**Background**

Small feed, seed and fertiliser mills still stack filled bags by hand. We are a sheet-metal and machine-building shop. We want to sell them a single-column bag palletizer with its own infeed line, about 60 a year. The control cabinet and fence are bought separately.

**Goals**

- Take bags of 25 to 50 kg, 400 to 500 mm wide, 800 mm long and 135 to 170 mm thick once flattened.
- Stack 180 bags an hour, with the pallet up to 120° round from the pick.
- Reach bag centres 1,100 to 1,750 mm from the turning axis.
- Stack 1,500 mm high on a pallet whose deck is 450 mm above the floor.
- Place each bag within 20 mm.
- Sell for €40,000 or less.

**Constraints**

- Bags arrive lying flat from a conveyor 480 mm high.
- Clear height is 3,600 mm, and the infeed line may be 4,500 mm long.
- Total mass is at most 2,200 kg, on a concrete floor.
- Supply is three-phase 400 V with 7.2 kW installed, and air at 0.5 MPa.
- The gripper bolts to a flange with six M10 on a 125 mm circle, as the mills' other grippers do.
- The air is dusty, indoors, 5 to 40 °C, two shifts a day.
- An emergency stop is of category 1 (IEC 60204-1), and a held bag must not fall.
- Sixty a year will not pay for press tools or casting patterns. Our longest milling machine takes 2,700 mm.

**Design reasoning**

## What a bag asks of the machine

180 bags an hour is 20 s a bag. The gripper will weigh about 65 kg and the trolley 25 kg, so with a bag 140 kg hangs at the arm's end. With the arm and carriage (180 kg at about 0.9 m), the tilting moment at full reach is 140 × 9.81 × 1.95 + 180 × 9.81 × 0.9 = 4.3 kN m. These masses are estimates.

## One column, a fixed arm and a counterweight

| Choice | Alternative | Why it loses |
|---|---|---|
| Slewing column with a lift | Bought articulated arm for 115 kg | I expect it to take over half of the €40,000 |
| | Gantry | Must span line and pallet, with feet in the pallet's way |
| Trolley on a fixed arm | Arm that slides through the column | At short reach its tail swings out behind |
| Counterweighted lift | Larger motor | 320 kg × 9.81 = 3,140 N; at 0.8 m/s and 80% efficiency that is 3.1 kW, which breaks the 7.2 kW limit |
| Fingers under the bag | Suction | Leaks on dusty woven bags |

The fixed arm always sweeps a radius of about 2,105 mm. The counterweight costs 215 kg of the mass allowance and leaves 105 kg to lift with a bag. It is a stack of seven 50 mm slabs between 20 mm end plates, which is cheap steel.

## Motor against load, axis by axis

| Axis | Needed | Available |
|---|---|---|
| Slew, 65°/s | about 1,310 N m for 785 kg m² (estimated) and the rotor at 1.5 rad/s² | 6.4 × 240 × 0.9 = 1,380 N m |
| Lift, 800 mm/s | 105 × 9.81 + 535 × 1.5 = 1,830 N | 6.4 × 25 × 0.8 / 0.070 = 1,830 N; peak 3,650 N |
| Reach, 1,000 mm/s | 140 × 1.13² × 1.95 = 350 N to hold radius while slewing | 2.4 × 10 × 0.93 / 0.032 = 700 N |
| Wrist, 180°/s | about 86 N m | 110 N m, set by the spur pair |
| Each jaw | 121 N m | 1,560 N × 0.096 = 150 N m |

The lift has no spare rated force, so its rotor and friction draw on the peak. Two servo sizes, 2 kW and 750 W, cover all four axes.

Four size 35 guide blocks carry the arm, 320 mm apart in height. Tilting puts about 5.7 kN on each, against roughly 49 kN usual for the size. The arm is two 60 × 120 × 6 tubes. They bend about 2 mm at full reach, and the column adds 0.4 mm. Tooth play at the slewing ring is 0.4 mm at 270 mm radius, or 2.9 mm at the wrist.

TPE dampers end the lift, reach and slew. At the 75°/s that the motor could reach, the slewing part would hold ½ × 785 × 1.31² = 673 J. The rotor takes about 130 of the 1,310 N m above, so it counts as 88 kg m² and would hold 75 J more. A motor still pushing at its rated torque adds 1,380 × 0.136 = 188 J over the 7.8° that the column turns while the damper gives way. That would be 936 J, and the damper takes 934 J; at peak torque it would be far more. The slew drive is therefore held to 65°/s, which brings the sum to about 750 J, and capped at rated torque when driving; braking keeps the peak. The cap is only 5% above the 1,310 N m needed, but a heavier column would just gain speed more slowly. Rising at full speed, the lift holds ½ × (535 + 195) × 0.8² = 234 J, its rotor counting as 195 kg. Its two upper dampers take only 224 J, so stronger ones must be fitted.

## Getting fingers under a bag on rollers

Seven 12 mm fingers a side swing in between the rollers. At the flattener's 101.6 mm pitch the gap between 76 mm rollers is 25.6 mm, which leaves 7 mm beside each finger. The pick-up section therefore has a 120.65 mm pitch and 16 mm beside each finger. The price is 33-link chain loops, an odd number, so each needs a cranked link.

The jaws bolt on in three places, for 424, 464 or 504 mm between shut fingers. On one jaw, half the bag and the press at the tine's tip make 65 N m, slewing adds 46 and lifting 10. A 25 mm cylinder presses on the bag with 245 N, too little to force the jaws.

## Flattening without a control loop

The drum lies on the bag with its own weight, about 350 N. Its axle rests on two jack screws that set the gap from 130 mm up, and rises in slots over a thick bag. A spring or cylinder would add parts and an adjustment.

The belt rises at 3° from 465 to 509 mm, so it takes the bag from the mill's conveyor and hands it down to rollers at 483 mm.

## Steel cut by laser, milled where it must be true

| Pieces | Material | Process |
|---|---|---|
| Pedestal, column, carriage, arm | S235 | Laser or flame cut, rolled, folded or sawn, welded; seats milled or ground |
| Conveyor frames, guides | S235 | Laser cut, folded |
| Arm cover, upper chain guards | DC01 | Laser cut, folded |
| Trolley plate, gripper frame, swing arms | 6061-T6 | Laser cut or sawn, drilled, milled |
| Fingers; spindle, tool flange | S355 | Laser cut; turned |
| Pinions, wrist gear | 42CrMo4 | Turned, hobbed; pinion teeth hardened |
| Slew pawl | Wear steel, 450 HB | Laser cut |
| Guide rods, jaw shafts | C45 | Sawn bright bar; key seats milled in the shafts |

Welding distorts, so the rail seats have 3 mm on the column and 5 mm on the arm to mill off afterwards. Each column seat runs out into a notch, where the cutter stops short of the foot. The column with its foot is 2,366 mm long and fits our machine. Nothing needs a die of its own.

The main bought parts are the slewing ring, servos, reducers, guides, rollers, belt, pulleys, cylinders and three gearmotors of one size.

## Leads that twist, roll and pass the spindle

The robot's leads enter at one connector on the pedestal. Those of the slew drive, its switch and the pedestal's earth stay below; the others pass up through the slewing ring. They twist over a free length before the first tie, then climb behind the counterweight. One cable chain follows the lift and a second the trolley. The valve lead and air hose pass through the spindle's 25 mm bore. The conveyor leads end in a terminal box on the far frame.

## Building and servicing it

1. Anchor the pedestal; fit turntable, ring and slew drive.
2. Set the column on its dowels; add guide rods, counterweight and head.
3. Screw on the carriage and hang the chains.
4. Build the arm on a bench and bolt it on, then the gripper.
5. Build the three conveyors and set guides, drum and jaws to the bag.
6. Run the leads, home the axes and teach the patterns.

The gear lid slides off in halves with the column standing. A hatch in the pedestal reaches the ring's screws.

## Check against the brief

| Target | Verdict |
|---|---|
| Bags | Met: jaws 424 to 504 mm, with the lane for wide bags set toward the near frame; press 118 to 192 mm thick; the end stop slides to centre an 800 mm bag; 50 kg loads a jaw to 121 of 150 N m |
| 180 an hour | Met by calculation: four full lifts 11.3 s, two 120° slews at 65°/s 5.2 s, jaws 0.8 s; 17 s |
| 1,100 to 1,750 mm | Met: jaws may open from 980 mm, and the outer limit switch opens at 1,925 mm |
| 1,500 mm stack | Met: shut fingers clear 1,700 mm above the deck before the upper limit switch opens |
| Within 20 mm | To be tested |
| 480 mm infeed | Met: belt starts at 465 mm |
| Height, line length | Met: 3,206 of 3,600 mm and 4,008 of 4,500 mm |
| 2,200 kg | Met: about 1,890 kg, estimated; tilting pulls 4.3 / (3 × 0.8) = 1.8 kN on each of the three M20 floor anchors at one side, for which the mill's slab must be checked |
| 400 V, 7.2 kW; 0.5 MPa | Power missed: motors 7.15 + 24 V supply 0.24 = 7.39 kW, so smaller conveyor motors must be worked out; jaws and press are sized for 0.5 MPa |
| Tool flange | Met: six M10 on 125 mm |
| Dust, 5 to 40 °C, two shifts | Sealed guides and bearings; life to be tested; bought parts' temperature ratings to be checked |
| Stop | Missed for the lift, which has no fall catch; four brakes, and valves that hold their air, to be tested with the cabinet |
| Shop limits | Met: longest milled piece 2,366 of 2,700 mm; no press tools or patterns |
| €40,000 | Not costed; served by the plate counterweight, shared motor sizes and cut-and-folded steel; parts and hours must be priced before release |

Weak spots, all still open:

- The tines dip as they open, so each bag drops about 70 mm. If trials then miss the 20 mm, the jaws' path must change.
- The lift has no fall catch and relies on two chains and the motor brake. Whoever clears a jam may stand under it, so the need to keep them safe is missed: before release the carriage must get a device that holds all 320 kg on the lift rails at every stop, even with the chains off. Spring-closed rail clamps between the guide blocks are the likely way. Still to be worked out are a grip safely above 3,140 N on greased rails, opening at 0.5 MPa, room and screws on the carriage, and the clamps' air, valve and place in the stop circuit. The model doesn't have this device.
- The wrist has no hard stop, so its drive must guard its limits, to be proved with the cabinet.
- At the narrowest jaw setting the opening fingers pass the pick-up section's chain guard by only about 15 mm. At the two wider ones they would hit it, so the lane and the pick must then move toward the near frame, and the controller must refuse any other pick.

design.py (build123d, millimetres) builds the pieces and their assembly, and ends with product, the parts list, where each made piece names the folder of its shop programs. Its other words: bodies: what moves as one, the first standing still; joins: how the copies of a body hold; joints: a tree, each at 0 in the pose drawn; stops: copies that meet at the end of a range; loops: pins that close a linkage; couples: gears, screws, belts and cables; followers: pushed along until they touch; cables: drawn only; order: each copy with the way it comes from, and how far; show: about six seconds of the product at work; stands: false if it is held, hung or bolted down; mounted: what a wall, door or bench holds; pushed: stays until it is moved on; carries: the load of its use; yearly: how many are made in a year; spec: the ratings, loads, sizes and flows of such a product; drives: what moves each axis; tools: tool points with their payload. Part 1 of 6:

FILE: design.py
"""Single-column bag palletizer with its infeed line."""
import itertools
import math
from collections import namedtuple
from functools import cache

from build123d import *


# ---------------------------------------------------------------- main sizes
COLUMN_AT = (2035, 1960)          # slew axis, from the near corner of the flattener
SLEW, REACH = -82, 1500
REACH_MIN, REACH_MAX = 650, 1950
BUFFER, SLEW_BUFFER = (43, 38, 8), (90, 80, 16)  # profile dampers: diameter, height and stud
BUFFER_H = BUFFER[1]
PLATE, SKIM = 20, 0.5             # plate as rolled, and what grinding takes off a seat
GROUND = PLATE - SKIM
SEAT_DEPTH = 3                    # of the seats that are milled into a weldment, to take out its distortion
RUN = 0.1                         # running clearance on diameter inside bought units
SWITCH_GAP, WALL_GAP = 2, 4       # half the ranges of the M12 switches and of the M18 one, set by their threads

# Pedestal: x points to the bay that holds the slew drive.
BAY_HEADING = 148
FLOOR_W, FLOOR_T, ANCHOR_PITCH = 900, 25, 400
SHELL_R, WALL, SHELL_TOP = 345, 10, 535
DECK_TOP, DECK_T, DECK_BORE, DECK_SEAT_D = 475, 30 - SEAT_DEPTH, 260, 410  # at the slewing ring's seat
BAY_W, BAY_END, RIB_R, LID_T = 220, 410, 200, 3
CONNECTOR_Z, LUG_Z = 68, 370
SERVICE_ANGLE, SERVICE_SPAN, SERVICE_Z, SERVICE_LAP = 225, 32, (180, 380), 20  # hatch to the ring's screws
SLEW_MODULE, RING_TEETH, SLEW_TEETH = 5, 108, 18
RING_H, RING_STEP, RING_BORE, RACE_D, RING_D = 70, 10, 300, 398, 505
INNER_CIRCLE, OUTER_CIRCLE, RING_BOLTS = 340, 455, 20
TABLE_D, TABLE_T, TABLE_BORE, FOOT_CIRCLE, FOOT_BOLTS = 660, 40 - SKIM, 320, 600, 16
SLEW_DOG_ANGLES = (-45, 45, 90, 135, -135, -90)  # the first gives the whole turn; dogs in the others limit it to suit the cell
PAWL_X, PAWL_RISE, PAWL_T, PAWL_W, PAWL_NOSE, PAWL_TAIL, PAWL_SWING, PAWL_BORE = 400, 6, 12, 30, 128, 150, 23, 30
PAWL_HUB_W, PAWL_NECK = 80, 92  # the dog runs on the parallel flanks beyond the neck
RING_PILOT, DIAMOND_SHANK = RING_BORE - 0.1, 14
PINION_X = SLEW_MODULE * (RING_TEETH + SLEW_TEETH) / 2
DECK_Z = DECK_TOP - DECK_T
TABLE_Z = DECK_TOP + RING_STEP + RING_H
FOOT_Z = TABLE_Z + TABLE_T
FOOT_TOP = FOOT_Z + PLATE

# Column: x points along the arm, y to its left.
COLUMN_W, COLUMN_D, COLUMN_T, COLUMN_TOP = 400, 330, 6, 2980
FACE_X = COLUMN_D / 2
FACE_T = PLATE - SEAT_DEPTH  # under the rails
HEAD_Z, HEAD_END = COLUMN_TOP - PLATE, 245
COLUMN_H = HEAD_Z - FOOT_TOP
LIFT_GAUGE, LIFT_RAIL_Z, LIFT_RAIL_SCREWS, RAIL_SEAT_W = 320, 625, 29, 36
RUN_OUT_W, RUN_OUT_H, RUN_OUT_R = 40, 40, 10  # notches behind the rails' lower ends, where the seats' cutter stops short of the foot
CHAIN_X, CHAIN_GAUGE, LIFT_PITCH, LIFT_TEETH = 187, 36, 19.05, 23
SPROCKET_R = LIFT_PITCH / math.sin(math.pi / LIFT_TEETH) / 2
SPROCKET_X, SPROCKET_RISE, WORM_Y, BLOCK_Y = round(CHAIN_X - SPROCKET_R), 86, -140, 85
SPROCKET_Z = COLUMN_TOP + SPROCKET_RISE
BACK_CHAIN_X = 2 * SPROCKET_X - CHAIN_X
WEIGHT_X, WEIGHT_D, WEIGHT_W, WEIGHT_Z = BACK_CHAIN_X, 190, 376, 1675  # it hangs plumb, so its guide rods carry nothing
SLAB_T, SLABS, WEIGHT_END_T, ROD_D, ROD_Y, TIE_Y, BUSH_D = 50, 7, 20, 22, 140, 75, 25
WEIGHT_TOP = WEIGHT_Z + SLABS * SLAB_T + 2 * WEIGHT_END_T
DUCT_X, OUTLET_Z, HEAD_OUTLET_Y, GROMMET_D = -95, 1975, 40, 66  # cable way behind the counterweight
HATCH_Z, HATCH_W, HATCH_H, HATCH_LAP, CABLE_BRIDGE_Z = (1160, 1950), 200, 220, 20, (1010, 1800, 2560)  # in the back wall
LOOP_X, LOOP_Z, LOOP_R, LOOP_H, LOOP_W = 137, 1330, 125, 35, 70  # cable chain
FIXED_END_Z, MOVING_END_Z, LIFT_SWITCH = 1850, 1960, (105, 1800)
OVERTRAVEL = 25  # the limit switches open this far before the dampers, and stay open in them

# Carriage and arm.
CARRIAGE_W, CARRIAGE_Z, CARRIAGE_H, BLOCK_INSET = 410, 1490, 440, 60
CARRIAGE_X, CHAIN_BRACKET_T = FACE_X + 55, 5
LOOP_Y = CARRIAGE_W / 2 + CHAIN_BRACKET_T + LOOP_W / 2
LIFT_MIN = FOOT_TOP + BUFFER_H - CARRIAGE_Z  # the pallet stands on the cell's pallet conveyor, its deck 350 or more above the floor
LIFT_MAX = HEAD_Z - BUFFER_H - CARRIAGE_Z - CARRIAGE_H
ANCHOR_H, ANCHOR_WINDOW = 30, (130, 26)  # a spanner reaches the lock nuts over the carriage, and the nuts through the window
ANCHOR_Z = CARRIAGE_Z + CARRIAGE_H - ANCHOR_H
ROOT_X, ROOT_Z, ARM_W = CARRIAGE_X + GROUND, 1600, 310
BEAM_X, BEAM_END, BEAM_Z, BEAM_W, BEAM_H, BEAM_T = ROOT_X + PLATE, 2090, 1668, 60, 120, 6
BEAM_TOP = BEAM_Z + BEAM_H
PAD_X, PAD_Y, PAD_W, PAD_T, PAD_STOCK, REACH_GAUGE, REACH_RAIL_SCREWS = 350, 76, 70, 10, 15, 252, 29
PAD_TOP = BEAM_TOP + PAD_T
RAIL_OVERHANG = 10  # the pads end this short of the rails, to leave their cutter room before the far stop plate
GUSSET_H, GUSSET_TOP, GUSSET_HEEL, GUSSET_SNIPE = 135, 20, 45, 12
GUSSET_NOSE, GUSSET_R = 8, 40  # it sweeps down into the pad's end, so that no weld ends on the beam's bare wall
RACK_X, RACK_TEETH, RACK_W, RACK_SCREWS, RACK_PITCH = 490, 224, 24, 12, 120
TRAY_Y, TRAY_Z, TRAY_W, TRAY_H, TRAY_T = 121, 1866, 62, 25, 2
TRAY_CHAIN_W, TRAY_CHAIN_H, TRAY_CHAIN_R = 50, 28, 50  # outside
COVER_X, COVER_Z, COVER_H, COVER_T = 366, 1735, 300, 1.5
NOSE = [(1580, 300), (1752, 150), (1737, 0)]
COVER_SCREWS = [500 + 300 * k for k in range(6)]

# Trolley: from the wrist axis
TROLLEY_BACK, TROLLEY_FRONT, TROLLEY_W, TROLLEY_T, TROLLEY_Z = -280, 90, 304, 15, PAD_TOP + 40
TROLLEY_TOP = TROLLEY_Z + TROLLEY_T
MODULE, REACH_TEETH, WRIST_TEETH, WHEEL_TEETH, GEAR_W, GEAR_Z = 2, 32, 22, 70, 20, 1800
WRIST_MESH, RECESS, DOG_T = 210, 3, 5  # the wrist dog keeps its switch out of the wheel's range
PINION_W = GEAR_W - 1  # the wrist dog passes over it
REACH_DRIVE = (-110, PAD_Y + MODULE - MODULE * REACH_TEETH / 2)
WRIST_DRIVE = tuple(MODULE * (WRIST_TEETH + WHEEL_TEETH) / 2 * f(math.radians(WRIST_MESH)) for f in (math.cos, math.sin))
ROLLER_RING_D, ROLLER_RING_BORE, ROLLER_RING_H = 120, 55, 15  # RU85
ROLLER_RING_Z = TROLLEY_Z + RECESS - ROLLER_RING_H
REACH_SWITCH, WRIST_SWITCH, TOWER_X, HUB_BOX = (-150, -88), (68, 0), -24, (-70, -128)
SPINDLE_D, SPINDLE_BORE, FLANGE_D, FLANGE_T, FLANGE_CIRCLE, SPIGOT_D = 60, 25, 150, 15, 125, 60

# Gripper: x along the jaw shafts, from the wrist axis.
FRAME_TOP, SEAT_T, SEAT_W, FRAME_L, FRAME_W, FRAME_BAR = 1590, 15, 160, 458, 530, 40
FLANGE_Z = FRAME_TOP + SEAT_T
END_T, END_W, END_H, BRIDGE_T, BRIDGE_W = 15, 580, 160, 6, 120
PIVOT_Y, PIVOT_Z, JAW_OPEN, JAW_SHAFT_D = 225, 1500, 55, 25
JAW_SETTINGS = (0, 20, 40)  # each jaw moves out by these, for 424, 464 or 504 between the shut fingers
FINGERS, FINGER_T, FINGER_W, FINGER_ROOT, FINGER_LEG, FINGER_TINE, TIP_R = 7, 12, 26, 100, 295, 178, 8
BAR_RADII, BAR_W, BAR_T, BAR_L, SWING_T, HUB_R = (115, 225), 25, 15, 770, 20, 24
LEVER_X, LEVER_T, LEVER_HUB_T, CYLINDER_L, JAW_STROKE, PRESS_STROKE = -295, 15, 25, 354, 100, 75
LEVER_R = JAW_STROKE / 2 / math.sin(math.radians(JAW_OPEN / 2))
PRESS_L, PRESS_W, PRESS_T, PRESS_BODY = 400, 240, 3, PRESS_STROKE + 37.5  # 179 over the rollers at the pick; holds bags 120 to 190 thick
PRESS_FOOT = PRESS_BODY + 16
VALVE_X = 155

# Conveyors: x along the line, y from the near frame.
LINK = 12.7  # 08B chain
ROLLER_D, ROLLER_Z, ROLLER_TEETH, ROWS = 76, 445, 14, (24, 44)  # rows: chain lines inside the far frame
SIDE_T, NEAR_TOP, NEAR_LIP, FAR_LIP, SIDE_FOOT, FRAME_CAP_T = 5, 505, 35, 55, 60, 3
GUARD_T, GUARD_W, SCALLOP_R, LOWER_GUARD_T, LOWER_GUARD_FOOT = 2, 60, 46, 3, 30
Section = namedtuple("Section", "x length width bottom top first pitch rollers legs bars guard")
FLAT = Section(x=0, length=1605, width=750, bottom=270, top=545, first=42, pitch=8 * LINK, rollers=16, legs=(198, 1270), bars=2, guard=(60, 350, 650, 1100, 1500))
PICK = Section(x=1620, length=1380, width=935, bottom=285, top=530, first=98, pitch=9.5 * LINK, rollers=11, legs=(222, 1088), bars=1, guard=(60, 560, 1060))
DRIVE_LEAD, DRIVE_CENTRES, GEARBOX_OFFSET = 40, 9 * LINK, 105
DRIVE_Z = ROLLER_Z - math.sqrt(DRIVE_CENTRES**2 - DRIVE_LEAD**2)
NOTCH_W, NOTCH_Z = 52, 390
POST_W, POST_D, POST_H, POST_T, POST_Y, LEG_PLATE_T, FOOT_PLATE_T = 80, 50, 180, 3, 33, 8, 20
LANE_Y, LANE_W, GUIDE_Z, GUIDE_H, GUIDE_T, GUIDE_LIP = 410, 470, 520, 120, 3, 22
NEAR_TRAVEL, FAR_TRAVEL = (-65, 25), (-25, 5)  # of the guides in their slots, along y: lanes of 420 to 540
NEAR_GUIDES, FAR_GUIDES, FAR_GUIDE_H = ((-20, 340), (690, 1600)), ((0, 370), (630, 1605)), 130
STRAP_W, STRAP_T, STRAP_RISE, STRAP_GAPS = 55, 8, 46, (0, 10, 14)  # straps stand in these gaps between rollers
PORTAL_GAP, PORTAL_W, PORTAL_D, PORTAL_T, PORTAL_Z, PORTAL_TOP = 4, 148, 42, 4, 260, 1027
DRUM_D, DRUM_T, DRUM_Y, DRUM_L, DRUM_Z, AXLE_D, DISC_T, DISC_IN = 245, 6, 70, 600, 775, 30, 10, 5
DISC_PLAY = 0.2  # a raw bore scatters by 1 mm, so the discs are cut to suit each length of tube as measured
STAY_Z, STAY_T, STAY_PLAY, LIMIT_Z, CAP_SCREW_Z = 570, 8, 0.5, 884, 975
STAY_W, STAY_L, DRUM_DROP, DRUM_LUG_Z = 42, 295, 40, 690  # the jack screws set the gap under the drum from 130 up
STOP_X, STOP_Z, STOP_H, STOP_T, STOP_RAIL_T = 2818, 495, 133, 6, 4
BOX_AT, CELL_X, FAR_CELL, SPARE_CELL_Z = (1000, 340), 1655, (1560, 568), 605

# Belt conveyor: from the head pulley's axis, x up the slope.
HEAD_AT, SLOPE, BELT_CENTRES, BELT_FRAME_W = (-90, 440), 3, 850, 740
PULLEY_D, PULLEY_L, PULLEY_SHAFT_D, BELT_W, BELT_T = 133, 710, 25, 700, 3
V_GUIDE, V_GROOVE, BED_GAP, BED_T, BED_RIBS = (10, 6, 6), (14, 8, 8), 16, 3, (-640, -210)  # K10 tracking profile: base, tip, height
BELT_SIDE_X, BELT_SIDE_Z = (-775, 75), (-95, 66.5)
TAKE_UP_T, TAKE_UP_H, TAKE_UP_END, JACK_X, JACK_OUT = 10, 120, -645, -600, 35
BELT_GUIDE_X, BELT_GUIDE_Z, FLARE_L, FLARE, BELT_STRAPS = (-740, 20), 115, 100, 15, (-525, -262)
LOW_STAND, HIGH_STAND, CROSS_T = (-620, 180), (-160, 240), 12  # along the belt, and from its middle
LOW_POST_Z, HIGH_POST_Z, HANGER_Z, HANGER_T, HANGER_BOLTS = 90, 78, 175, 8, (200, 270)

# ---------------------------------------------------------------- standards
# Set screws, and all screws on the robot that have no lock nut, go in with medium thread lock.
PITCH = {5: 0.8, 6: 1, 8: 1.25, 10: 1.5, 12: 1.75, 16: 2, 20: 2.5}
CLEAR = {5: 5.5, 6: 6.6, 8: 9, 10: 11, 12: 13.5, 16: 17.5, 20: 22}
CAP_HEAD = {5: (8.5, 4, 10), 6: (10, 5, 11), 8: (13, 6, 15), 10: (16, 8, 18), 12: (18, 10, 20), 20: (30, 17, 33)}  # head, key, counterbore
BUTTON_HEAD = {5: (9.5, 2.75, 3), 6: (10.5, 3.3, 4), 8: (14, 4.4, 5), 10: (17.5, 5.5, 6)}  # head, height, key
SUNK_HEAD = {5: (11.2, 3)}  # ISO 10642: head, key
HEXAGON = {5: (8, 3.5, 4.7, 2.7), 8: (13, 5.3, 6.8, 4), 10: (16, 6.4, 8.4, 5), 12: (18, 7.5, 10.8, 6), 16: (24, 10, 14.8, 8)}  # flats; head, nut, thin nut
WELD_NUT = {8: (14, 6.5), 10: (17, 8)}  # DIN 929: flats, height
KEYWAY = {19: (6, 2.5), 20: (6, 2.5), 22: (6, 2.5), 25: (8, 3), 28: (8, 3), 30: (8, 3), 40: (12, 3)}  # DIN 6885: width, height over the shaft
Rail = namedtuple("Rail", "w h pitch end m sink block bolts depth")
HGR35 = Rail(w=34, h=29, pitch=80, end=40, m=8, sink=12, block=(112, 70, 55), bolts=50, depth=12)
HGR25 = Rail(w=23, h=22, pitch=60, end=20, m=6, sink=9, block=(84, 48, 40), bolts=35, depth=8)
Servo = namedtuple("Servo", "flange length spigot circle m shaft out rim")
SERVO_130 = Servo(flange=130, length=190, spigot=110, circle=145, m=8, shaft=22, out=50, rim=12)
SERVO_80 = Servo(flange=80, length=160, spigot=70, circle=90, m=6, shaft=19, out=35, rim=8)
Housed = namedtuple("Housed", "bore boss rim hole bolts")
UCFX05 = Housed(bore=25, boss=76, rim=13, hole=12, bolts=tuple((x, y, 13) for x in (-41.5, 41.5) for y in (-41.5, 41.5)))
UCFC206 = Housed(bore=30, boss=76, rim=12, hole=12, bolts=((50, 0, 12), (0, 50, 12), (-50, 0, 12), (0, -50, 12)))
FYTB25 = Housed(bore=25, boss=64, rim=16, hole=11.5, bolts=((-49.5, 0, 16), (49.5, 0, 16)))
PILOT_D = 80  # of the UCFC206
SHORT_BARREL, LONG_BARREL, SENSOR_PLUG = 48, 63, 12
END_WASHER_D, END_WASHER_T = 40, 5

# ---------------------------------------------------------------- features
X, Y, Z = Vector(1, 0, 0), Vector(0, 1, 0), Vector(0, 0, 1)
UP, DOWN = (Align.CENTER, Align.CENTER, Align.MIN), (Align.CENTER, Align.CENTER, Align.MAX)
CUT = Mode.SUBTRACT


def both(v, about=0):
    return about - v, about + v


def grid(xs, ys, zs):
    return list(itertools.product(*(v if isinstance(v, (list, tuple)) else [v] for v in (xs, ys, zs))))


def polar(r, angle, z=0):
    return Vector(r * math.cos(math.radians(angle)), r * math.sin(math.radians(angle)), z)


def circle(d, count, z=0, start=0, centre=(0, 0)):
    return [polar(d / 2, start + 360 * k / count, z) + centre for k in range(count)]


def seat(point, out, x=None):
    """A place on a face, with its z pointing out of the face."""
    return Plane(point, x_dir=x or (Y if abs(out.X) > 0.9 else X - out * out.X), z_dir=out).location


def seats(points, out):
    return [seat(p, out) for p in points]


def on(frames, places, rise=0):
    """Each of the places in each of the frames, raised along its own z."""
    return [f * p * Pos(0, 0, rise) for f in (frames if isinstance(frames, list) else [frames]) for p in places]


def block(x, y, z, mode=Mode.ADD):
    with Locations(tuple(sum(v) / 2 for v in (x, y, z))):
        Box(*(abs(v[1] - v[0]) for v in (x, y, z)), mode=mode)


def rod(d, span, axis=Z, through=(0, 0, 0), mode=Mode.ADD):
    with Locations(seat(Vector(through) + axis * min(span), axis)):
        Cylinder(d / 2, abs(span[1] - span[0]), align=UP, mode=mode)


def drill(d, places, depth):
    with Locations(*places):
        Cylinder(d / 2, depth, align=DOWN, mode=CUT)


def tap(m, places, depth):
    """A blind thread over its core hole."""
    drill(m, places, depth)
    drill(round(m - PITCH[m] + 0.01, 1), places, depth + 3 * PITCH[m])


def counterbore(m, places, depth, sink=None):
    drill(CLEAR[m], places, depth)
    drill(CAP_HEAD[m][2], places, sink or m + 1)


def countersink(m, places, depth):
    with Locations(*places):
        CounterSinkHole(CLEAR[m] / 2, SUNK_HEAD[m][0] / 2, depth, 90)


def slot(width, place, length, depth):
    """A slot along the place's x, length between its centres."""
    with BuildSketch(Plane(place), mode=Mode.PRIVATE) as s:
        SlotCenterToCenter(length, width)
    extrude(s.sketch, -depth, mode=CUT)


def outline(points, radius=0, plane=Plane.XY):
    with BuildSketch(plane, mode=Mode.PRIVATE) as s:
        with BuildLine():
            Polyline(*points, close=True)
        make_face()
        if radius:
            fillet(s.vertices(), radius)
    return s.sketch


def plate(plane, points, thickness, radius=0, mode=Mode.ADD):
    extrude(outline(points, radius, plane), thickness, dir=plane.z_dir, mode=mode)


def corners(a, b):
    return [(a[0], b[0]), (a[1], b[0]), (a[1], b[1]), (a[0], b[1])]


def fold(plane, points, t, length, r=None):
    """Sheet t thick, lying to the left of the points and bent at each with the inside radius r."""
    r, points = r or t, [Vector(p) for p in points]
    ways = [(b - a).normalized() for a, b in zip(points, points[1:])]
    left = [Z.cross(w) for w in ways]
    other = [p + (a + b) * (t / (1 + a.dot(b))) for p, a, b in zip(points, left[:1] + left, left + left[-1:])]
    with BuildSketch(plane, mode=Mode.PRIVATE) as s:
        with BuildLine():
            Polyline(*points, *other[::-1], close=True)
        make_face()
        for p, q, a, b in zip(points[1:], other[1:], ways, ways[1:]):
            for corner, radius in zip((p, q) if a.cross(b).Z > 0 else (q, p), (r + t, r)):
                fillet(s.vertices().sort_by_distance(corner)[0], radius)
    extrude(s.sketch, length, dir=plane.z_dir)


def box_tube(plane, w, h, t, length):
    plate(plane, corners(both(w / 2), both(h / 2)), length, 2 * t)
    plate(plane, corners(both(w / 2 - t), both(h / 2 - t)), length, t, CUT)


def turned(steps, bore=0, edge=0.5):
    """A round piece on z from steps of (diameter, from, to), with lead-in chamfers."""
    points = []
    for k, (d, z0, z1) in enumerate(steps):
        low, high = k == 0 or steps[k - 1][0] < d, k == len(steps) - 1 or steps[k + 1][0] < d
        points += [(d / 2 - edge, z0), (d / 2, z0 + edge)] if low and edge else [(d / 2, z0)]
        points += [(d / 2, z1 - edge), (d / 2 - edge, z1)] if high and edge else [(d / 2, z1)]
    z0, z1, r = steps[0][1], steps[-1][2], bore / 2
    points += [(r + edge, z1), (r, z1 - edge), (r, z0 + edge), (r + edge, z0)] if bore and edge else [(r, z1), (r, z0)]
    revolve(outline(points, plane=Plane.XZ), Axis.Z)


def keyway(d, span, place=Location()):
    """In a hub on the place's z, toward its x."""
    w, over = KEYWAY[d]
    with Locations(place):
        block((0, d / 2 + over + 0.3), both(w / 2), span, CUT)


def fitted_key(d, span):
    w, over = KEYWAY[d]
    block((0, d / 2 + over), both(w / 2), span)


def key_seat(d, place, length):
    """In a shaft: the place lies on its axis, x along the shaft and z toward the key."""
    w, over = KEYWAY[d]
    slot(w, place * Pos(0, 0, d / 2), length - w, min(w, 7) - over)


def gear_outline(module, teeth, plane=Plane.XY):
    """Involute teeth of 20 degrees, one on x, each 0.04 modules thin for backlash."""
    pitch, angle = module * teeth / 2, math.radians(20)
    base, root, tip = pitch * math.cos(angle), pitch - 1.25 * module, pitch + module
    half = lambda r: math.degrees((math.pi / 2 - 0.04) / teeth + math.tan(angle) - angle - math.tan(a := math.acos(min(base / r, 1))) + a)
    foot, land = root + 0.6 * module, math.degrees(2.7 / teeth)  # the hob's tip rounds the root
    radii = [max(base, foot) + (tip - max(base, foot)) * f for f in (0, 0.15, 0.4, 0.7, 1)]
    rounding = [(root, land), (root + 0.2 * module, 0.73 * half(root + 0.2 * module) + 0.27 * land), (foot, half(foot))]
    edges = []
    for mid in (360 * k / teeth for k in range(teeth)):
        for side in (-1, 1):
            edges.append(Edge.make_spline([polar(r, mid + side * half(r)) for r in radii]))
            edges.append(Edge.make_three_point_arc(*[polar(r, mid + side * turn) for r, turn in rounding]))
            if foot < base:
                edges.append(Edge.make_line(polar(foot, mid + side * half(base)), polar(base, mid + side * half(base))))
        edges.append(Edge.make_three_point_arc(polar(tip, mid - half(tip)), polar(tip, mid), polar(tip, mid + half(tip))))
        edges.append(Edge.make_three_point_arc(polar(root, mid + land), polar(root, mid + 180 / teeth), polar(root, mid + 360 / teeth - land)))
    return plane * Face(Wire(edges))


def sprocket_teeth(link, teeth, span):
    r, roller, step = link / math.sin(math.pi / teeth) / 2, link / 3, 360 / teeth
    points = [polar(radius, step * (k + f)) for k in range(teeth) for radius, f in ((r - roller, -0.36), (r + 0.2 * link, -0.06), (r + 0.2 * link, 0.06), (r - roller, 0.36))]
    plate(Plane.XY.offset(span[0]), points, span[1] - span[0])


def hexagon(flats, span, mode=Mode.ADD):
    plate(Plane.XY.offset(span[0]), circle(flats / math.cos(math.pi / 6), 6), span[1] - span[0], mode=mode)


def threads(m, places, depth, male=False, pitch=None):
    return [{"male": male, "d": m, "pitch": pitch or PITCH[m], "from": list(p.position), "to": list((p * Pos(0, 0, -depth)).position)} for p in places]


# ---------------------------------------------------------------- frames
PEDESTAL = Pos(*COLUMN_AT) * Rot(0, 0, BAY_HEADING)
ROBOT = Pos(*COLUMN_AT) * Rot(0, 0, SLEW)
TROLLEY = ROBOT * Pos(REACH, 0, 0)
GRIPPER = Pos(TROLLEY.position)
BELT = Pos(HEAD_AT[0], LANE_Y, HEAD_AT[1]) * Rot(0, -SLOPE, 0)
HALF_TURN = [Location(), Rot(0, 0, 180)]
AT = {}  # where the copies of each piece stand


# ---------------------------------------------------------------- standard parts
@cache
def make_cap_screw(m, length):
    with BuildPart() as p:
        rod(m, (-length, 0))
        rod(CAP_HEAD[m][0], (0, m))
        hexagon(CAP_HEAD[m][1], (0.45 * m, m), CUT)
    return p.part


@cache
def make_button_screw(m, length):
    d, h, key = BUTTON_HEAD[m]
    with BuildPart() as p:
        revolve(outline([(0, -length), (m / 2, -length), (m / 2, 0), (d / 2, 0), (d / 2, 0.15 * h), (0.4 * d, 0.65 * h), (0.21 * d, h), (0, h)], plane=Plane.XZ), Axis.Z)
        hexagon(key, (0.3 * h, h), CUT)
    return p.part


@cache
def make_sunk_screw(m, length):
    d, key = SUNK_HEAD[m]
    with BuildPart() as p:
        revolve(outline([(0, -length), (m / 2, -length), (m / 2, (m - d) / 2), (d / 2, 0), (0, 0)], plane=Plane.XZ), Axis.Z)
        hexagon(key, (-0.4 * m, 0), CUT)
    return p.part


@cache
def make_hex_bolt(m, length):
    with BuildPart() as p:
        rod(m, (-length, 0))
        hexagon(HEXAGON[m][0], (0, HEXAGON[m][1]))
    return p.part


@cache
def make_set_screw(m, length):
    with BuildPart() as p:
        rod(m, (-length, 0))
        hexagon(m / 2, (-m / 2, 0), CUT)
    return p.part


@cache
def make_nut(m, thin=False):
    with BuildPart() as p:
        hexagon(HEXAGON[m][0], (0, HEXAGON[m][3 if thin else 2]))
        rod(m, (0, m), mode=CUT)
    return p.part


@cache
def make_lock_nut(m):
    flats, _, h, _ = HEXAGON[m]
    with BuildPart() as p:
        hexagon(flats, (0, h))
        rod(0.9 * flats, (h, h + 0.3 * m))
        rod(m, (0, 2 * m), mode=CUT)
    return p.part


@cache
def make_weld_nut(m):
    with BuildPart() as p:
        hexagon(WELD_NUT[m][0], (0, WELD_NUT[m][1]))
        rod(m, (0, m), mode=CUT)
    return p.part


def behind(screws, grip):
    """Where the nuts of these screws stand."""
    return on(screws, [Rot(180, 0, 0)], grip)


@cache
def make_round(d, z0, z1, bore=0):
    """Dowels, threaded rods, washers and bearing rings."""
    with BuildPart() as p:
        turned([(d, z0, z1)], bore, 0 if bore else 0.5)
    return p.part


@cache
def make_key(d, length):
    """DIN 6885 A for a shaft of d, its top on z = 0."""
    w = KEYWAY[d][0]
    with BuildPart() as p:
        with BuildSketch():
            SlotOverall(length, w)
        extrude(amount=-min(w, 7))
    return p.part


def key_at(d, place):
    return place * Pos(0, 0, d / 2 + KEYWAY[d][1])


@cache
def make_buffer(d, h, m):
    with BuildPart() as p:
        with BuildSketch(Plane.XZ):
            with BuildLine():
                Polyline((0.38 * d, 0), (m / 2, 0), (m / 2, -1.25 * m), (0, -1.25 * m), (0, h), (0.38 * d, h))
                ThreePointArc((0.38 * d, h), (d / 2, h / 2), (0.38 * d, 0))
            make_face()
        revolve(axis=Axis.Z)
    return p.part


@cache
def make_sensor(d=12, barrel=SHORT_BARREL):
    """A barrel with a thread of pitch 1, sensing face on z = 0."""
    with BuildPart() as p:
        turned([(10, -barrel - SENSOR_PLUG, -barrel), (d, -barrel, 0)])
    return p.part


@cache
def make_switch_nut():
    with BuildPart() as p:
        hexagon(24, (0, 4))
        rod(18, (0, 4), mode=CUT)
    return p.part


@cache
def make_gland():
    with BuildPart() as p:
        revolve(outline([(0, -8), (8, -8), (8, 0), (7.6, 0), (7.6, 5.5), (10.6, 5.5), (10.6, 19), (10, 20.1), (7.6, 25), (0, 25)], plane=Plane.XZ), Axis.Z)
        hexagon(19, (0, 3.5))
        rod(10, (-8, 25), mode=CUT)
    return p.part


@cache
def make_shoulder_screw(d, length, m):
    """ISO 7379"""
    with BuildPart() as p:
        turned([(m, -length - 1.5 * m, -length), (d - 0.03, -length, 0), (1.5 * d, 0, 0.7 * d)], edge=0.3)
        hexagon(d / 2, (0.3 * d, 0.7 * d), CUT)
    return p.part


@cache
def make_diamond_pin():
    """Its head is relieved along x, the line to the round dowel; the column's foot lies over its shoulder."""
    with BuildPart() as p:
        turned([(DIAMOND_SHANK + 0.02, 0, 15), (10, 15, 30)])
        for side in (-1, 1):
            plate(Plane.XY.offset(15), [(side * x, y) for x, y in ((3.3, 0), (1.5, 4.8), (1.5, 6), (6, 6), (6, -6), (1.5, -6), (1.5, -4.8))], 15, mode=CUT)
    return p.part


@cache
def make_grommet(wall):
    r = GROMMET_D / 2
    barb = [(r - 4, -wall - 4), (r - 1, -wall - 4), (r + 0.75, -wall), (r, -wall)]
    with BuildPart() as p:
        revolve(outline([*barb, (r, 0), (r + 5, 0), (r + 5, 3), (r - 4, 3)], plane=Plane.XZ), Axis.Z)
    return p.part


def rail_length(size, screws):
    return (screws - 1) * size.pitch + 2 * size.end


def rail_holes(size, screws):
    return seats(grid([size.end + k * size.pitch for k in range(screws)], 0, size.h), Z)


def rail_section(size, play):
    w, h, waist = size.w / 2 + play, size.h + play, 0.36 * size.w + play
    side = [(w, 0), (w, 0.25 * h), (waist, 0.4 * h), (waist, 0.55 * h - play), (w, 0.7 * h - 2 * play), (w, h)]
    return side + [(-y, z) for y, z in side[::-1]]


def block_holes(size):
    return seats(grid(both(size.bolts / 2), both(size.bolts / 2), size.block[2]), Z)


@cache
def make_rail(size, screws):
    with BuildPart() as p:
        plate(Plane.YZ, rail_section(size, 0), rail_length(size, screws))
        drill(CLEAR[size.m], rail_holes(size, screws), size.h)
        drill(CAP_HEAD[size.m][0] + 1, rail_holes(size, screws), size.sink)
    return p.part


@cache
def make_rail_block(size):
    length, width, height = size.block
    with BuildPart() as p:
        block(both(0.36 * length), both(width / 2), (0.26 * size.h, height))
        block(both(length / 2), both(width / 2 - 1), (0.26 * size.h, height - 1))  # end caps with wipers
        plate(Plane.YZ.offset(-length / 2), rail_section(size, RUN / 2), length, mode=CUT)
        drill(size.m, block_holes(size), size.depth)
    return p.part


def servo_holes(size):
    return seats(circle(size.circle, 4, 0, 45), Z)


def servo_plugs(size):
    """Where the power lead and the encoder lead leave their plugs."""
    return [Vector(size.flange / 2 + 13, y, 62 - size.length) for y in both(size.flange / 5)]


@cache
def make_servo_case(size):
    """Flange face on z = 0, shaft along +z, plugs toward +x."""
    w, length, d = size.flange / 2, size.length, size.shaft
    c = (size.circle / 2 - size.m) * math.sqrt(2) - w
    with BuildPart() as p:
        plate(Plane.XY.offset(-size.rim), corners(both(w), both(w)), size.rim, 6)
        plate(Plane.XY.offset(25 - length), [(w, c), (c, w), (-c, w), (-w, c), (-w, -c), (-c, -w), (c, -w), (w, -c)], length - 25 - size.rim)
        turned([(1.6 * w, -length, 25 - length)], edge=3)  # encoder cap
        rod(size.spigot, (0, 3))
        for plug in servo_plugs(size):
            block((w - 1, plug.X), both(9, plug.Y), (plug.Z - 34, plug.Z - 14))
            rod(20, (plug.Z - 36, plug.Z), through=(plug.X, plug.Y, 0))
        rod(w + 1, (49.9 - length, -19.9), mode=CUT)
        rod(d + RUN, (30 - length, 3), mode=CUT)
        drill(CLEAR[size.m], servo_holes(size), size.rim)
    return p.part


@cache
def make_servo_rotor(size):
    d, length = size.shaft, size.length
    with BuildPart() as p:
        turned([(d, 31 - length, 50 - length), (size.flange / 2, 50 - length, -20), (d, -20, size.out)])
        fitted_key(d, (12, size.out - 2))
    return p.part


def motor_face(size, face):
    """The spigot seat and the threads that a reducer has for its servo."""
    drill(size.spigot, [face], 4)
    drill(size.m, on(face, servo_holes(size)), 2.5 * size.m)


def motor_screws(size, motor):
    return on(motor, [h * Pos(0, 0, -size.rim) * Rot(180, 0, 0) for h in servo_holes(size)])


@cache
def make_input(size, end):
    """A reducer's keyed input sleeve, in its servo's coordinates."""
    d, out = size.shaft, size.out
    with BuildPart() as p:
        turned([(d + 14, 8, out + 3), (d + 6, out + 3, end)])
        rod(d, (8, out), mode=CUT)
        keyway(d, (8, out))
    return p.part


def input_room(size, end, motor):
    with Locations(motor):
        rod(size.shaft + 8, (0, 8), mode=CUT)
        rod(size.shaft + 14 + RUN, (7.9, size.out + 3.1), mode=CUT)
        rod(size.shaft + 6 + RUN, (size.out, end + 0.1), mode=CUT)


@cache
def make_bearing_housing(size, shape):
    """Cast flange housing on z = 0."""
    with BuildPart() as p:
        with BuildSketch():
            if shape == "square":
                RectangleRounded(108, 108, 10)
            elif shape == "round":
                Circle(62.5)
            else:
                Polygon((-54, -11), (-10, -35), (10, -35), (54, -11), (54, 11), (10, 35), (-10, 35), (-54, 11), align=None)
                with Locations(*[b[:2] for b in size.bolts]):
                    Circle(12.5)
        extrude(amount=size.rim)
        turned([(size.boss, 0, 28)], edge=3)
        if shape == "round":
            rod(PILOT_D, (-8, 0))
        rod(size.bore + 16, (-8, 28), mode=CUT)
        rod(size.bore + 27 + RUN, (7.9, 23.1), mode=CUT)
        drill(size.hole, seats(size.bolts, Z), size.rim)
    return p.part


@cache
def make_bearing_insert(size):
    d = size.bore
    with BuildPart() as p:
        turned([(d + 14, 2, 8), (d + 27, 8, 23), (d + 14, 23, 40)], d)
        drill(6, [insert_screw(size)], d / 2 + 8)
    return p.part


def insert_screw(size):
    return seat((size.bore / 2 + 8, 0, 34), X)


# ---------------------------------------------------------------- pedestal and slew drive
INNER_R = SHELL_R - WALL
BAY_ANGLE = math.degrees(math.asin((BAY_W / 2 + WALL) / INNER_R))
SHELL_SCREWS = seats([polar(SHELL_R - WALL / 2, a, SHELL_TOP) for a in range(60, 301, 60)], Z)
CHEEK_SCREW_X, BAY_SCREW_Z = BAY_END - 30, (60, 280, 490)
LID_SCREWS = SHELL_SCREWS + seats(grid(CHEEK_SCREW_X, both((BAY_W + WALL) / 2), SHELL_TOP), Z)
BAY_SCREWS = seats(grid(LID_T, both((BAY_W + WALL) / 2), BAY_SCREW_Z), X)
CONNECTOR = seat((LID_T, 0, CONNECTOR_Z), X)
CONNECTOR_SCREWS = seats(grid(both(78), both(18), 0), Z)
PLANETARY_L, PLANETARY_RIM, PLANETARY_SHAFT, PLANETARY_SHOULDER = 144, 22, 40, 16
PLANETARY_HOLES = seats(circle(165, 4, 0, 45), Z)
PLANETARY_MOTOR = Pos(0, 0, -PLANETARY_L) * Rot(0, 0, 135)  # a driver passes its flats to the reducer's screws
PLANETARY_SPIGOT = 130
SLEW_DRIVE = PEDESTAL * Pos(PINION_X, 0, DECK_Z)
SLEW_HUB_H, SLEW_FACE = 21, 44
SLEW_SET_SCREW = seat((35, 0, 10), X)
INNER_HOLES = seats(circle(INNER_CIRCLE, RING_BOLTS, 0, 9), -Z)
OUTER_HOLES = seats(circle(OUTER_CIRCLE, RING_BOLTS, 0, 9), -Z)  # both rings are screwed from below, where they can be retightened
FOOT_HOLES = seats(circle(FOOT_CIRCLE, FOOT_BOLTS, 0, 180 / FOOT_BOLTS), Z)
FOOT_DOWELS = seats(circle(FOOT_CIRCLE, 2), Z)
EARTH_STUD = seat((290, BAY_W / 2, CONNECTOR_Z), -Y)
DOG_HOLES = seats([polar(FOOT_CIRCLE / 2, a) for a in SLEW_DOG_ANGLES], Z)
SERVICE_SPREAD = SERVICE_SPAN / 2 + math.degrees(SERVICE_LAP / SHELL_R)
SERVICE_SCREWS = [seat(polar(SHELL_R, a, z), polar(1, a), Z) for a in both((SERVICE_SPAN / 2 + SERVICE_SPREAD) / 2, SERVICE_ANGLE) for z in SERVICE_Z]
# The dog pushes a trailing pawl against a damper, 3 degrees past half a turn either way; the switch loses the pawl before that.
STOP_ANGLE = (SLEW + SLEW_DOG_ANGLES[0] + 180 - BAY_HEADING) % 360
SLEW_STOP = PEDESTAL * Rot(0, 0, STOP_ANGLE) * Pos(0, 0, SHELL_TOP)
SLEW_SWITCH = Vector(PAWL_X + 85, 0, 0)
SLEW_BUFFER_X, CHEEK_W, CHEEK_H = PAWL_X + 126, 120, 80
SHELF_ROOT_W, SHELF_SPINE_W, SHELF_RIM = 280, 90, 40
CHEEK_Y = PAWL_TAIL * math.sin(math.radians(PAWL_SWING)) + PAWL_W / 2 + SLEW_BUFFER[1]
PAWL_POST = [(PAWL_BORE - 0.1, -PLATE, 0), (40, 0, PAWL_RISE), (PAWL_BORE - 0.2, PAWL_RISE, PAWL_RISE + PAWL_T + 0.3)]
SHELL_GLAND = seat(polar(SHELL_R, STOP_ANGLE - 10, 400), polar(1, STOP_ANGLE - 10), Z)


@cache
def make_floor_plate():
    with BuildPart() as p:
        plate(Plane.XY, corners(both(FLOOR_W / 2), both(FLOOR_W / 2)), FLOOR_T, 30)
        row = (-ANCHOR_PITCH, 0, ANCHOR_PITCH)
        drill(24, seats([h for h in grid(row, row, FLOOR_T) if h[:2] != (0, 0)], Z), FLOOR_T)  # M20 anchors
    return p.part


def rolled(radii, heights, angles, mode=Mode.ADD):
    revolve(outline(corners(radii, heights), plane=Plane.XZ.rotated((0, 0, angles[0]))), Axis.Z, angles[1] - angles[0], mode=mode)


@cache
def make_pedestal_shell():
    here = Pos(0, 0, -FLOOR_T)
    with BuildPart() as p:
        rolled((INNER_R, SHELL_R), (0, SHELL_TOP - FLOOR_T), (BAY_ANGLE, 360 - BAY_ANGLE))
        rolled((INNER_R - 1, SHELL_R + 1), [z - FLOOR_T for z in SERVICE_Z], both(SERVICE_SPAN / 2, SERVICE_ANGLE), CUT)
        tap(5, on(here, SHELL_SCREWS), 11)
        drill(6, on(here, SERVICE_SCREWS), WALL + 1)
        drill(16, [here * SHELL_GLAND], WALL + 1)
    return p.part


@cache
def make_service_hatch():
    with BuildPart() as p:
        rolled((SHELL_R, SHELL_R + LID_T), (0, SERVICE_Z[1] - SERVICE_Z[0] + 2 * SERVICE_LAP), both(SERVICE_SPREAD, SERVICE_ANGLE))
        drill(CLEAR[6], on(Pos(0, 0, SERVICE_LAP - SERVICE_Z[0]), SERVICE_SCREWS, LID_T), LID_T + 1)
    return p.part


@cache
def make_pedestal_rib():
    h, w = DECK_Z - FLOOR_T, INNER_R - RIB_R
    with BuildPart() as p:
        plate(Plane.XZ.offset(-WALL / 2), [(0, 0), (w - 15, 0), (w - 0.1, 15), (w - 0.1, h - 15), (w - 15, h), (0, h)], WALL)
    return p.part


@cache
def make_bay_cheek():
    """From the bay's open end."""
    step, deck, top = math.ceil(math.sqrt(INNER_R**2 - (BAY_W / 2) ** 2)) - BAY_END, DECK_Z - FLOOR_T, SHELL_TOP - FLOOR_T
    with BuildPart() as p:
        plate(Plane.XZ.offset(-WALL / 2), [(RIB_R - BAY_END, 0), (0, 0), (0, top), (step, top), (step, deck), (RIB_R - BAY_END, deck)], WALL)
        tap(5, [seat((CHEEK_SCREW_X - BAY_END, 0, top), Z)] + seats(grid(0, 0, [z - FLOOR_T for z in BAY_SCREW_Z]), X), 11)
        drill(6, [Pos(-BAY_END, -(BAY_W + WALL) / 2, -FLOOR_T) * EARTH_STUD], WALL)  # earth stud
    return p.part


@cache
def make_deck():
    t = DECK_T + SEAT_DEPTH
    with BuildPart() as p:
        with BuildSketch():
            Circle(INNER_R - 0.1)  # the open shell is pulled tight round it
            Rectangle(BAY_END - 1, BAY_W - 1, align=(Align.MIN, Align.CENTER))
            Circle(DECK_BORE / 2, mode=CUT)
            with Locations((PINION_X, 0)):
                Circle(PLANETARY_SPIGOT / 2, mode=CUT)  # cut in one set-up with the ring's pilot, so the mesh needs no setting
            with Locations(polar(OUTER_CIRCLE / 2, SERVICE_ANGLE)):
                Circle(19, mode=CUT)  # each screw of the outer ring comes over it as the column turns
        extrude(amount=t)
        with BuildSketch(Plane.XY.offset(DECK_T)):
            Circle(DECK_SEAT_D / 2)
            Circle(RING_PILOT / 2, mode=CUT)
        extrude(amount=SEAT_DEPTH, mode=CUT)
        drill(CLEAR[12], INNER_HOLES, t)
        drill(10, on(Pos(PINION_X, 0, t), PLANETARY_HOLES), t)
    return p.part


@cache
def make_lifting_lug():
    with BuildPart() as p:
        with BuildSketch(Plane.XZ.offset(-WALL / 2)):
            with Locations((24, 0)):
                Circle(36)
            Rectangle(24, 72, align=(Align.MIN, Align.CENTER))
            Rectangle(24, 72, align=(Align.MAX, Align.CENTER), mode=CUT)
            with Locations((28, 0)):
                Circle(16, mode=CUT)
        extrude(amount=WALL)
    return p.part


def lid_half(side):
    """side: 1 over the pinion, -1 opposite. Each half slides out from under the turntable, to grease the gears."""
    with BuildSketch(mode=Mode.PRIVATE) as s:
        Circle(SHELL_R + 2)
        Rectangle(BAY_END + LID_T, BAY_W + 2 * WALL + 4, align=(Align.MIN, Align.CENTER))
        Circle(RING_D / 2 + 3, mode=CUT)
        with Locations((side * (0.5 - FLOOR_W / 2), 0)):
            Rectangle(FLOOR_W, FLOOR_W, mode=CUT)
    extrude(s.sketch, LID_T, dir=Z)
    drill(CLEAR[5], on(Pos(0, 0, LID_T - SHELL_TOP), [h for h in LID_SCREWS if side * h.position.X > 0]), LID_T)


@cache
def make_front_lid():
    with BuildPart() as p:
        lid_half(1)
    return p.part


@cache
def make_rear_lid():
    with BuildPart() as p:
        lid_half(-1)
    return p.part


@cache
def make_bay_cover():
    with BuildPart() as p:
        plate(Plane.YZ, corners(both(BAY_W / 2 + WALL + 2), (FLOOR_T + 8, SHELL_TOP - 1)), LID_T, 3)
        drill(CLEAR[5], BAY_SCREWS, LID_T)
        plate(Plane(CONNECTOR), corners(both(68), both(23)), -LID_T, 3, CUT)
        drill(CLEAR[5], on(CONNECTOR, CONNECTOR_SCREWS), LID_T)
        for k in range(8):  # vents
            slot(8, seat((LID_T, 0, 160 + 22 * k), X), 130, LID_T)
    return p.part


@cache
def make_base_connector():
    with BuildPart() as p:
        plate(Plane.XY, corners(both(86), both(28)), 5, 5)
        plate(Plane.XY, corners(both(70), both(26)), 28, 5)
        block(both(66), both(21), (-10, 0))
        block(both(65), both(20), (12, 28), CUT)
        for x in range(-50, 51, 20):  # keyed power, signal and air modules
            block(both(8, x), both(17), (12, 22))
        drill(CLEAR[5], on(Pos(0, 0, 5), CONNECTOR_SCREWS), 5)
    return p.part


def raceway(play):
    """Half section of the ball track between a bearing's two rings."""
    return [(play, -8), (6 + play, -2), (6 + play, 2), (play, 8)]


@cache
def make_slewing_inner_ring():
    track = [(RACE_D / 2 + r, RING_H / 2 + 5 + z) for r, z in raceway(0)]
    with BuildPart() as p:
        revolve(outline([(RING_BORE / 2, 0), (RACE_D / 2, 0), *track, (RACE_D / 2, RING_H), (RING_BORE / 2, RING_H)], plane=Plane.XZ), Axis.Z)
        drill(12, INNER_HOLES, 30)
    return p.part


@cache
def make_slewing_outer_ring():
    track = [(RACE_D / 2 + r, RING_H / 2 + 5 - RING_STEP + z) for r, z in raceway(RUN)]
    with BuildPart() as p:
        extrude(gear_outline(SLEW_MODULE, RING_TEETH), 40, dir=Z)
        rod(RING_D, (0, RING_H))
        revolve(outline([(0, 0), (RACE_D / 2 + RUN, 0), *track, (RACE_D / 2 + RUN, RING_H), (0, RING_H)], plane=Plane.XZ), Axis.Z, mode=CUT)
        counterbore(12, OUTER_HOLES, RING_H)
    return p.part


@cache
def make_slew_reducer():
    with BuildPart() as p:
        plate(Plane.XY, corners(both(71), both(71)), -PLANETARY_RIM, 8)
        turned([(140, -110, -PLANETARY_RIM), (PLANETARY_SPIGOT - 0.03, -PLANETARY_RIM, 10)])
        plate(Plane(PLANETARY_MOTOR), corners(both(65), both(65)), 40, 6)
        rod(110 + RUN, (-70.1, -19.9), mode=CUT)
        rod(50 + RUN, (-20, 10), mode=CUT)
        drill(CLEAR[10], PLANETARY_HOLES, PLANETARY_RIM)
        motor_face(SERVO_130, PLANETARY_MOTOR * Rot(180, 0, 0))
        input_room(SERVO_130, PLANETARY_L - 70, PLANETARY_MOTOR)
    return p.part


@cache
def make_slew_output():
    with BuildPart() as p:
        turned([(110, -70, -20), (50, -20, PLANETARY_SHOULDER), (PLANETARY_SHAFT, PLANETARY_SHOULDER, 80)])
        fitted_key(PLANETARY_SHAFT, (19, 76))
    return p.part


@cache
def make_slew_pinion():
    h = SLEW_HUB_H + SLEW_FACE
    with BuildPart() as p:
        extrude(gear_outline(SLEW_MODULE, SLEW_TEETH, Plane.XY.offset(SLEW_HUB_H)), SLEW_FACE, dir=Z)
        rod(70, (0, SLEW_HUB_H))
        ream(PLANETARY_SHAFT, h)
        keyway(PLANETARY_SHAFT, (0, h))
        drill(8, [SLEW_SET_SCREW], 15)
    return p.part


def ream(d, h):
    """A hub's bore with its lead-ins."""
    revolve(outline([(0, 0), (d / 2 + 0.5, 0), (d / 2, 0.5), (d / 2, h - 0.5), (d / 2 + 0.5, h), (0, h)], plane=Plane.XZ), Axis.Z, mode=CUT)


@cache
def make_turntable():
    top = Pos(0, 0, TABLE_T)
    with BuildPart() as p:
        turned([(TABLE_D, 0, TABLE_T)], TABLE_BORE, 0)
        tap(12, OUTER_HOLES + on(top, FOOT_HOLES), 27)
        drill(10, on(top, FOOT_DOWELS[:1]), TABLE_T)
        drill(DIAMOND_SHANK, on(top, FOOT_DOWELS[1:]), 16)
        drill(20, on(top, DOG_HOLES), TABLE_T)
    return p.part


@cache
def make_stop_shelf():  # a closed frame round each damper and its cheek, with room for the damper to swell
    (near, far), inner = both(CHEEK_W / 2, SLEW_BUFFER_X), CHEEK_Y + PLATE
    half = [(SHELL_R - 45, SHELF_ROOT_W / 2), (near - SHELF_RIM, inner + SHELF_RIM), (far + SHELF_RIM, inner + SHELF_RIM)]
    with BuildPart() as p:
        plate(Plane.XY, [(x, -y) for x, y in half] + half[::-1], -PLATE, 10)
        rod(2 * SHELL_R, (-PLATE, 0), mode=CUT)
        for side in (-1, 1):
            block((near, far), (side * SHELF_SPINE_W / 2, side * inner), (-PLATE, 0), CUT)
        drill(PAWL_BORE + 0.1, [Pos(PAWL_X, 0)], PLATE)
        drill(12, [Pos(SLEW_SWITCH)], PLATE)
    return p.part


@cache
def make_stop_cheek():
    with BuildPart() as p:
        plate(Plane.XY, corners(both(CHEEK_W / 2 - 0.5), both(CHEEK_H / 2)), -PLATE, 5)
        drill(SLEW_BUFFER[2], [Location()], PLATE)
    return p.part


@cache
def make_pawl_post():
    with BuildPart() as p:
        turned(PAWL_POST)
        tap(10, [Pos(0, 0, PAWL_POST[-1][2])], 24)
    return p.part


@cache
def make_slew_pawl():
    half = [(-PAWL_NECK, PAWL_W / 2), (0, PAWL_HUB_W / 2), (PAWL_TAIL, PAWL_W / 2)]
    with BuildPart() as p:
        with BuildSketch() as s:
            with Locations(((PAWL_TAIL - PAWL_NOSE) / 2, 0)):
                SlotCenterToCenter(PAWL_NOSE + PAWL_TAIL, PAWL_W)
            Polygon(*[(x, -y) for x, y in half], *half[::-1], align=None)
            fillet(s.vertices().filter_by_position(Axis.X, -PAWL_NECK - 1, 1), 20)
            Circle(PAWL_BORE / 2 + 0.05, mode=CUT)
        extrude(amount=PAWL_T)
    return p.part


SLEW_PHASE = Rot(0, 0, 180 / SLEW_TEETH)  # a gap of the pinion faces a tooth of the ring
AT["Floor plate"] = [Pos(*COLUMN_AT)]
AT["Pedestal shell"] = [PEDESTAL * Pos(0, 0, FLOOR_T)]
AT["Pedestal rib"] = [PEDESTAL * Rot(0, 0, a) * Pos(RIB_R, 0, FLOOR_T) for a in (90, 180, 270)]

AT["Bay cheek"] = [PEDESTAL * Pos(BAY_END, y, FLOOR_T) for y in both((BAY_W + WALL) / 2)]
AT["Deck"] = [PEDESTAL * Pos(0, 0, DECK_Z)]
AT["Lifting lug"] = [PEDESTAL * Rot(0, 0, a) * Pos(SHELL_R, 0, LUG_Z) for a in (60, 180, 300)]
AT["Slew reducer"] = [SLEW_DRIVE]
AT["Slew output"] = [SLEW_DRIVE * SLEW_PHASE]
AT["Slew input"] = AT["Slew motor"] = AT["Slew rotor"] = [SLEW_DRIVE * PLANETARY_MOTOR]
AT["Slew motor screw"] = motor_screws(SERVO_130, AT["Slew motor"])
AT["Slew pinion"] = on(AT["Slew output"], [Location()], PLANETARY_SHOULDER)
AT["Slew pinion screw"] = on(AT["Slew pinion"], [SLEW_SET_SCREW])
AT["Slew reducer screw"] = behind(on(SLEW_DRIVE, PLANETARY_HOLES), PLANETARY_RIM)  # from below, through the bay
AT["Slewing inner ring"] = [PEDESTAL * Pos(0, 0, DECK_TOP)]
AT["Slewing outer ring"] = [ROBOT * Pos(0, 0, DECK_TOP + RING_STEP)]
AT["Inner ring screw"] = on(AT["Deck"], INNER_HOLES)
AT["Front lid"] = AT["Rear lid"] = [PEDESTAL * Pos(0, 0, SHELL_TOP)]
AT["Lid screw"] = on(PEDESTAL, LID_SCREWS, LID_T)
AT["Service hatch"] = [PEDESTAL * Pos(0, 0, SERVICE_Z[0] - SERVICE_LAP)]
AT["Service screw"] = on(PEDESTAL, SERVICE_SCREWS, LID_T)
AT["Shell gland"] = [PEDESTAL * SHELL_GLAND]
AT["Stop shelf"] = [SLEW_STOP]
AT["Stop cheek"] = AT["Slew buffer"] = [SLEW_STOP * seat((SLEW_BUFFER_X, side * CHEEK_Y, PAWL_RISE + PAWL_T / 2), -Y * side) for side in (-1, 1)]
AT["Pawl post"] = [SLEW_STOP * Pos(PAWL_X, 0, 0)]
AT["Slew pawl"] = on(AT["Pawl post"], [Location()], PAWL_RISE)
AT["Pawl washer"] = on(AT["Pawl post"], [Location()], PAWL_POST[-1][2])
AT["Pawl screw"] = on(AT["Pawl washer"], [Location()], END_WASHER_T)
AT["Slew switch"] = [SLEW_STOP * Pos(SLEW_SWITCH + Z * (PAWL_RISE - SWITCH_GAP))]
AT["Slew switch nut"] = [SLEW_STOP * seat(SLEW_SWITCH - Z * PLATE, -Z)]
AT["Bay cover"] = [PEDESTAL * Pos(BAY_END, 0, 0)]
AT["Bay screw"] = on(AT["Bay cover"], BAY_SCREWS)
AT["Base connector"] = on(AT["Bay cover"], [CONNECTOR])
AT["Connector screw"] = on(AT["Base connector"], CONNECTOR_SCREWS, 5)
AT["Connector nut"] = behind(AT["Connector screw"], 5 + LID_T)
AT["Base earth washer"] = [PEDESTAL * EARTH_STUD]
AT["Base earth screw"] = on(PEDESTAL, [EARTH_STUD], 1.6)
AT["Turntable"] = [ROBOT * Pos(0, 0, TABLE_Z)]
AT["Slew dog"] = [ROBOT * Pos(0, 0, FOOT_TOP) * DOG_HOLES[0]]
AT["Turntable screw"] = on(AT["Slewing outer ring"], OUTER_HOLES, -13)
AT["Foot dowel"], AT["Diamond pin"] = ([at] for at in on(ROBOT * Pos(0, 0, FOOT_Z), FOOT_DOWELS, -15))

# ---------------------------------------------------------------- column
ROD_SEATS, ROD_SEAT_DEPTH, ROD_PLAY = seats(grid(WEIGHT_X, both(ROD_Y), 0), Z), 8, 3  # the head plate never bears on the rods
BUFFER_SEATS = seats(grid(CARRIAGE_X + 5, both(110), 0), Z)
WEIGHT_BUFFER_SEATS = seats(grid(both(55, WEIGHT_X), 0, 0), Z)
LIFT_RAILS = [seat((FACE_X, y, LIFT_RAIL_Z), X, Z) for y in both(LIFT_GAUGE / 2)]
TOP_BAR_W, TOP_BAR_H = 30, 30
TOP_BAR_X = COLUMN_T - FACE_X + TOP_BAR_W / 2
FACE_SCREWS, BACK_SCREWS = (-60, 125, 175), (-40, 60, 160)
HEAD_SCREWS = seats(grid(FACE_X - FACE_T / 2, FACE_SCREWS, 0) + grid(TOP_BAR_X, BACK_SCREWS, 0), Z)
# The lift's limit switch sees the column's wall over the working stroke, and a slot in it beyond each end.
LIMIT_SLOT_W, LIMIT_SLOT_L = 36, 30
LIMIT_SLOTS = [seat((LIFT_SWITCH[0], COLUMN_W / 2, LIFT_SWITCH[1] + end + way * ((LIMIT_SLOT_W + LIMIT_SLOT_L) / 2 - OVERTRAVEL)), Y, Z) for end, way in ((LIFT_MIN, -1), (LIFT_MAX, 1))]
RAIL_SHOULDER_Y = (LIFT_GAUGE - HGR35.w) / 2  # each rail is pushed against it
WALL_OUTLET = seat((DUCT_X, COLUMN_W / 2, OUTLET_Z), Y)
FOOT_INLET = Pos(DUCT_X, 0, PLATE)
HATCHES = seats(grid(-FACE_X, 0, HATCH_Z), -X)
HATCH_SCREWS = seats(grid(both((HATCH_W + HATCH_LAP) / 2), (-HATCH_H / 2, 0, HATCH_H / 2), 0), Z)
CHAIN_END_H = 50
CHAIN_END_SCREWS = seats(grid(both(27), 0, CHAIN_END_H / 2), Y)
WORM_FEET = seats(grid(both(60), both(45), -SPROCKET_RISE), -Z)
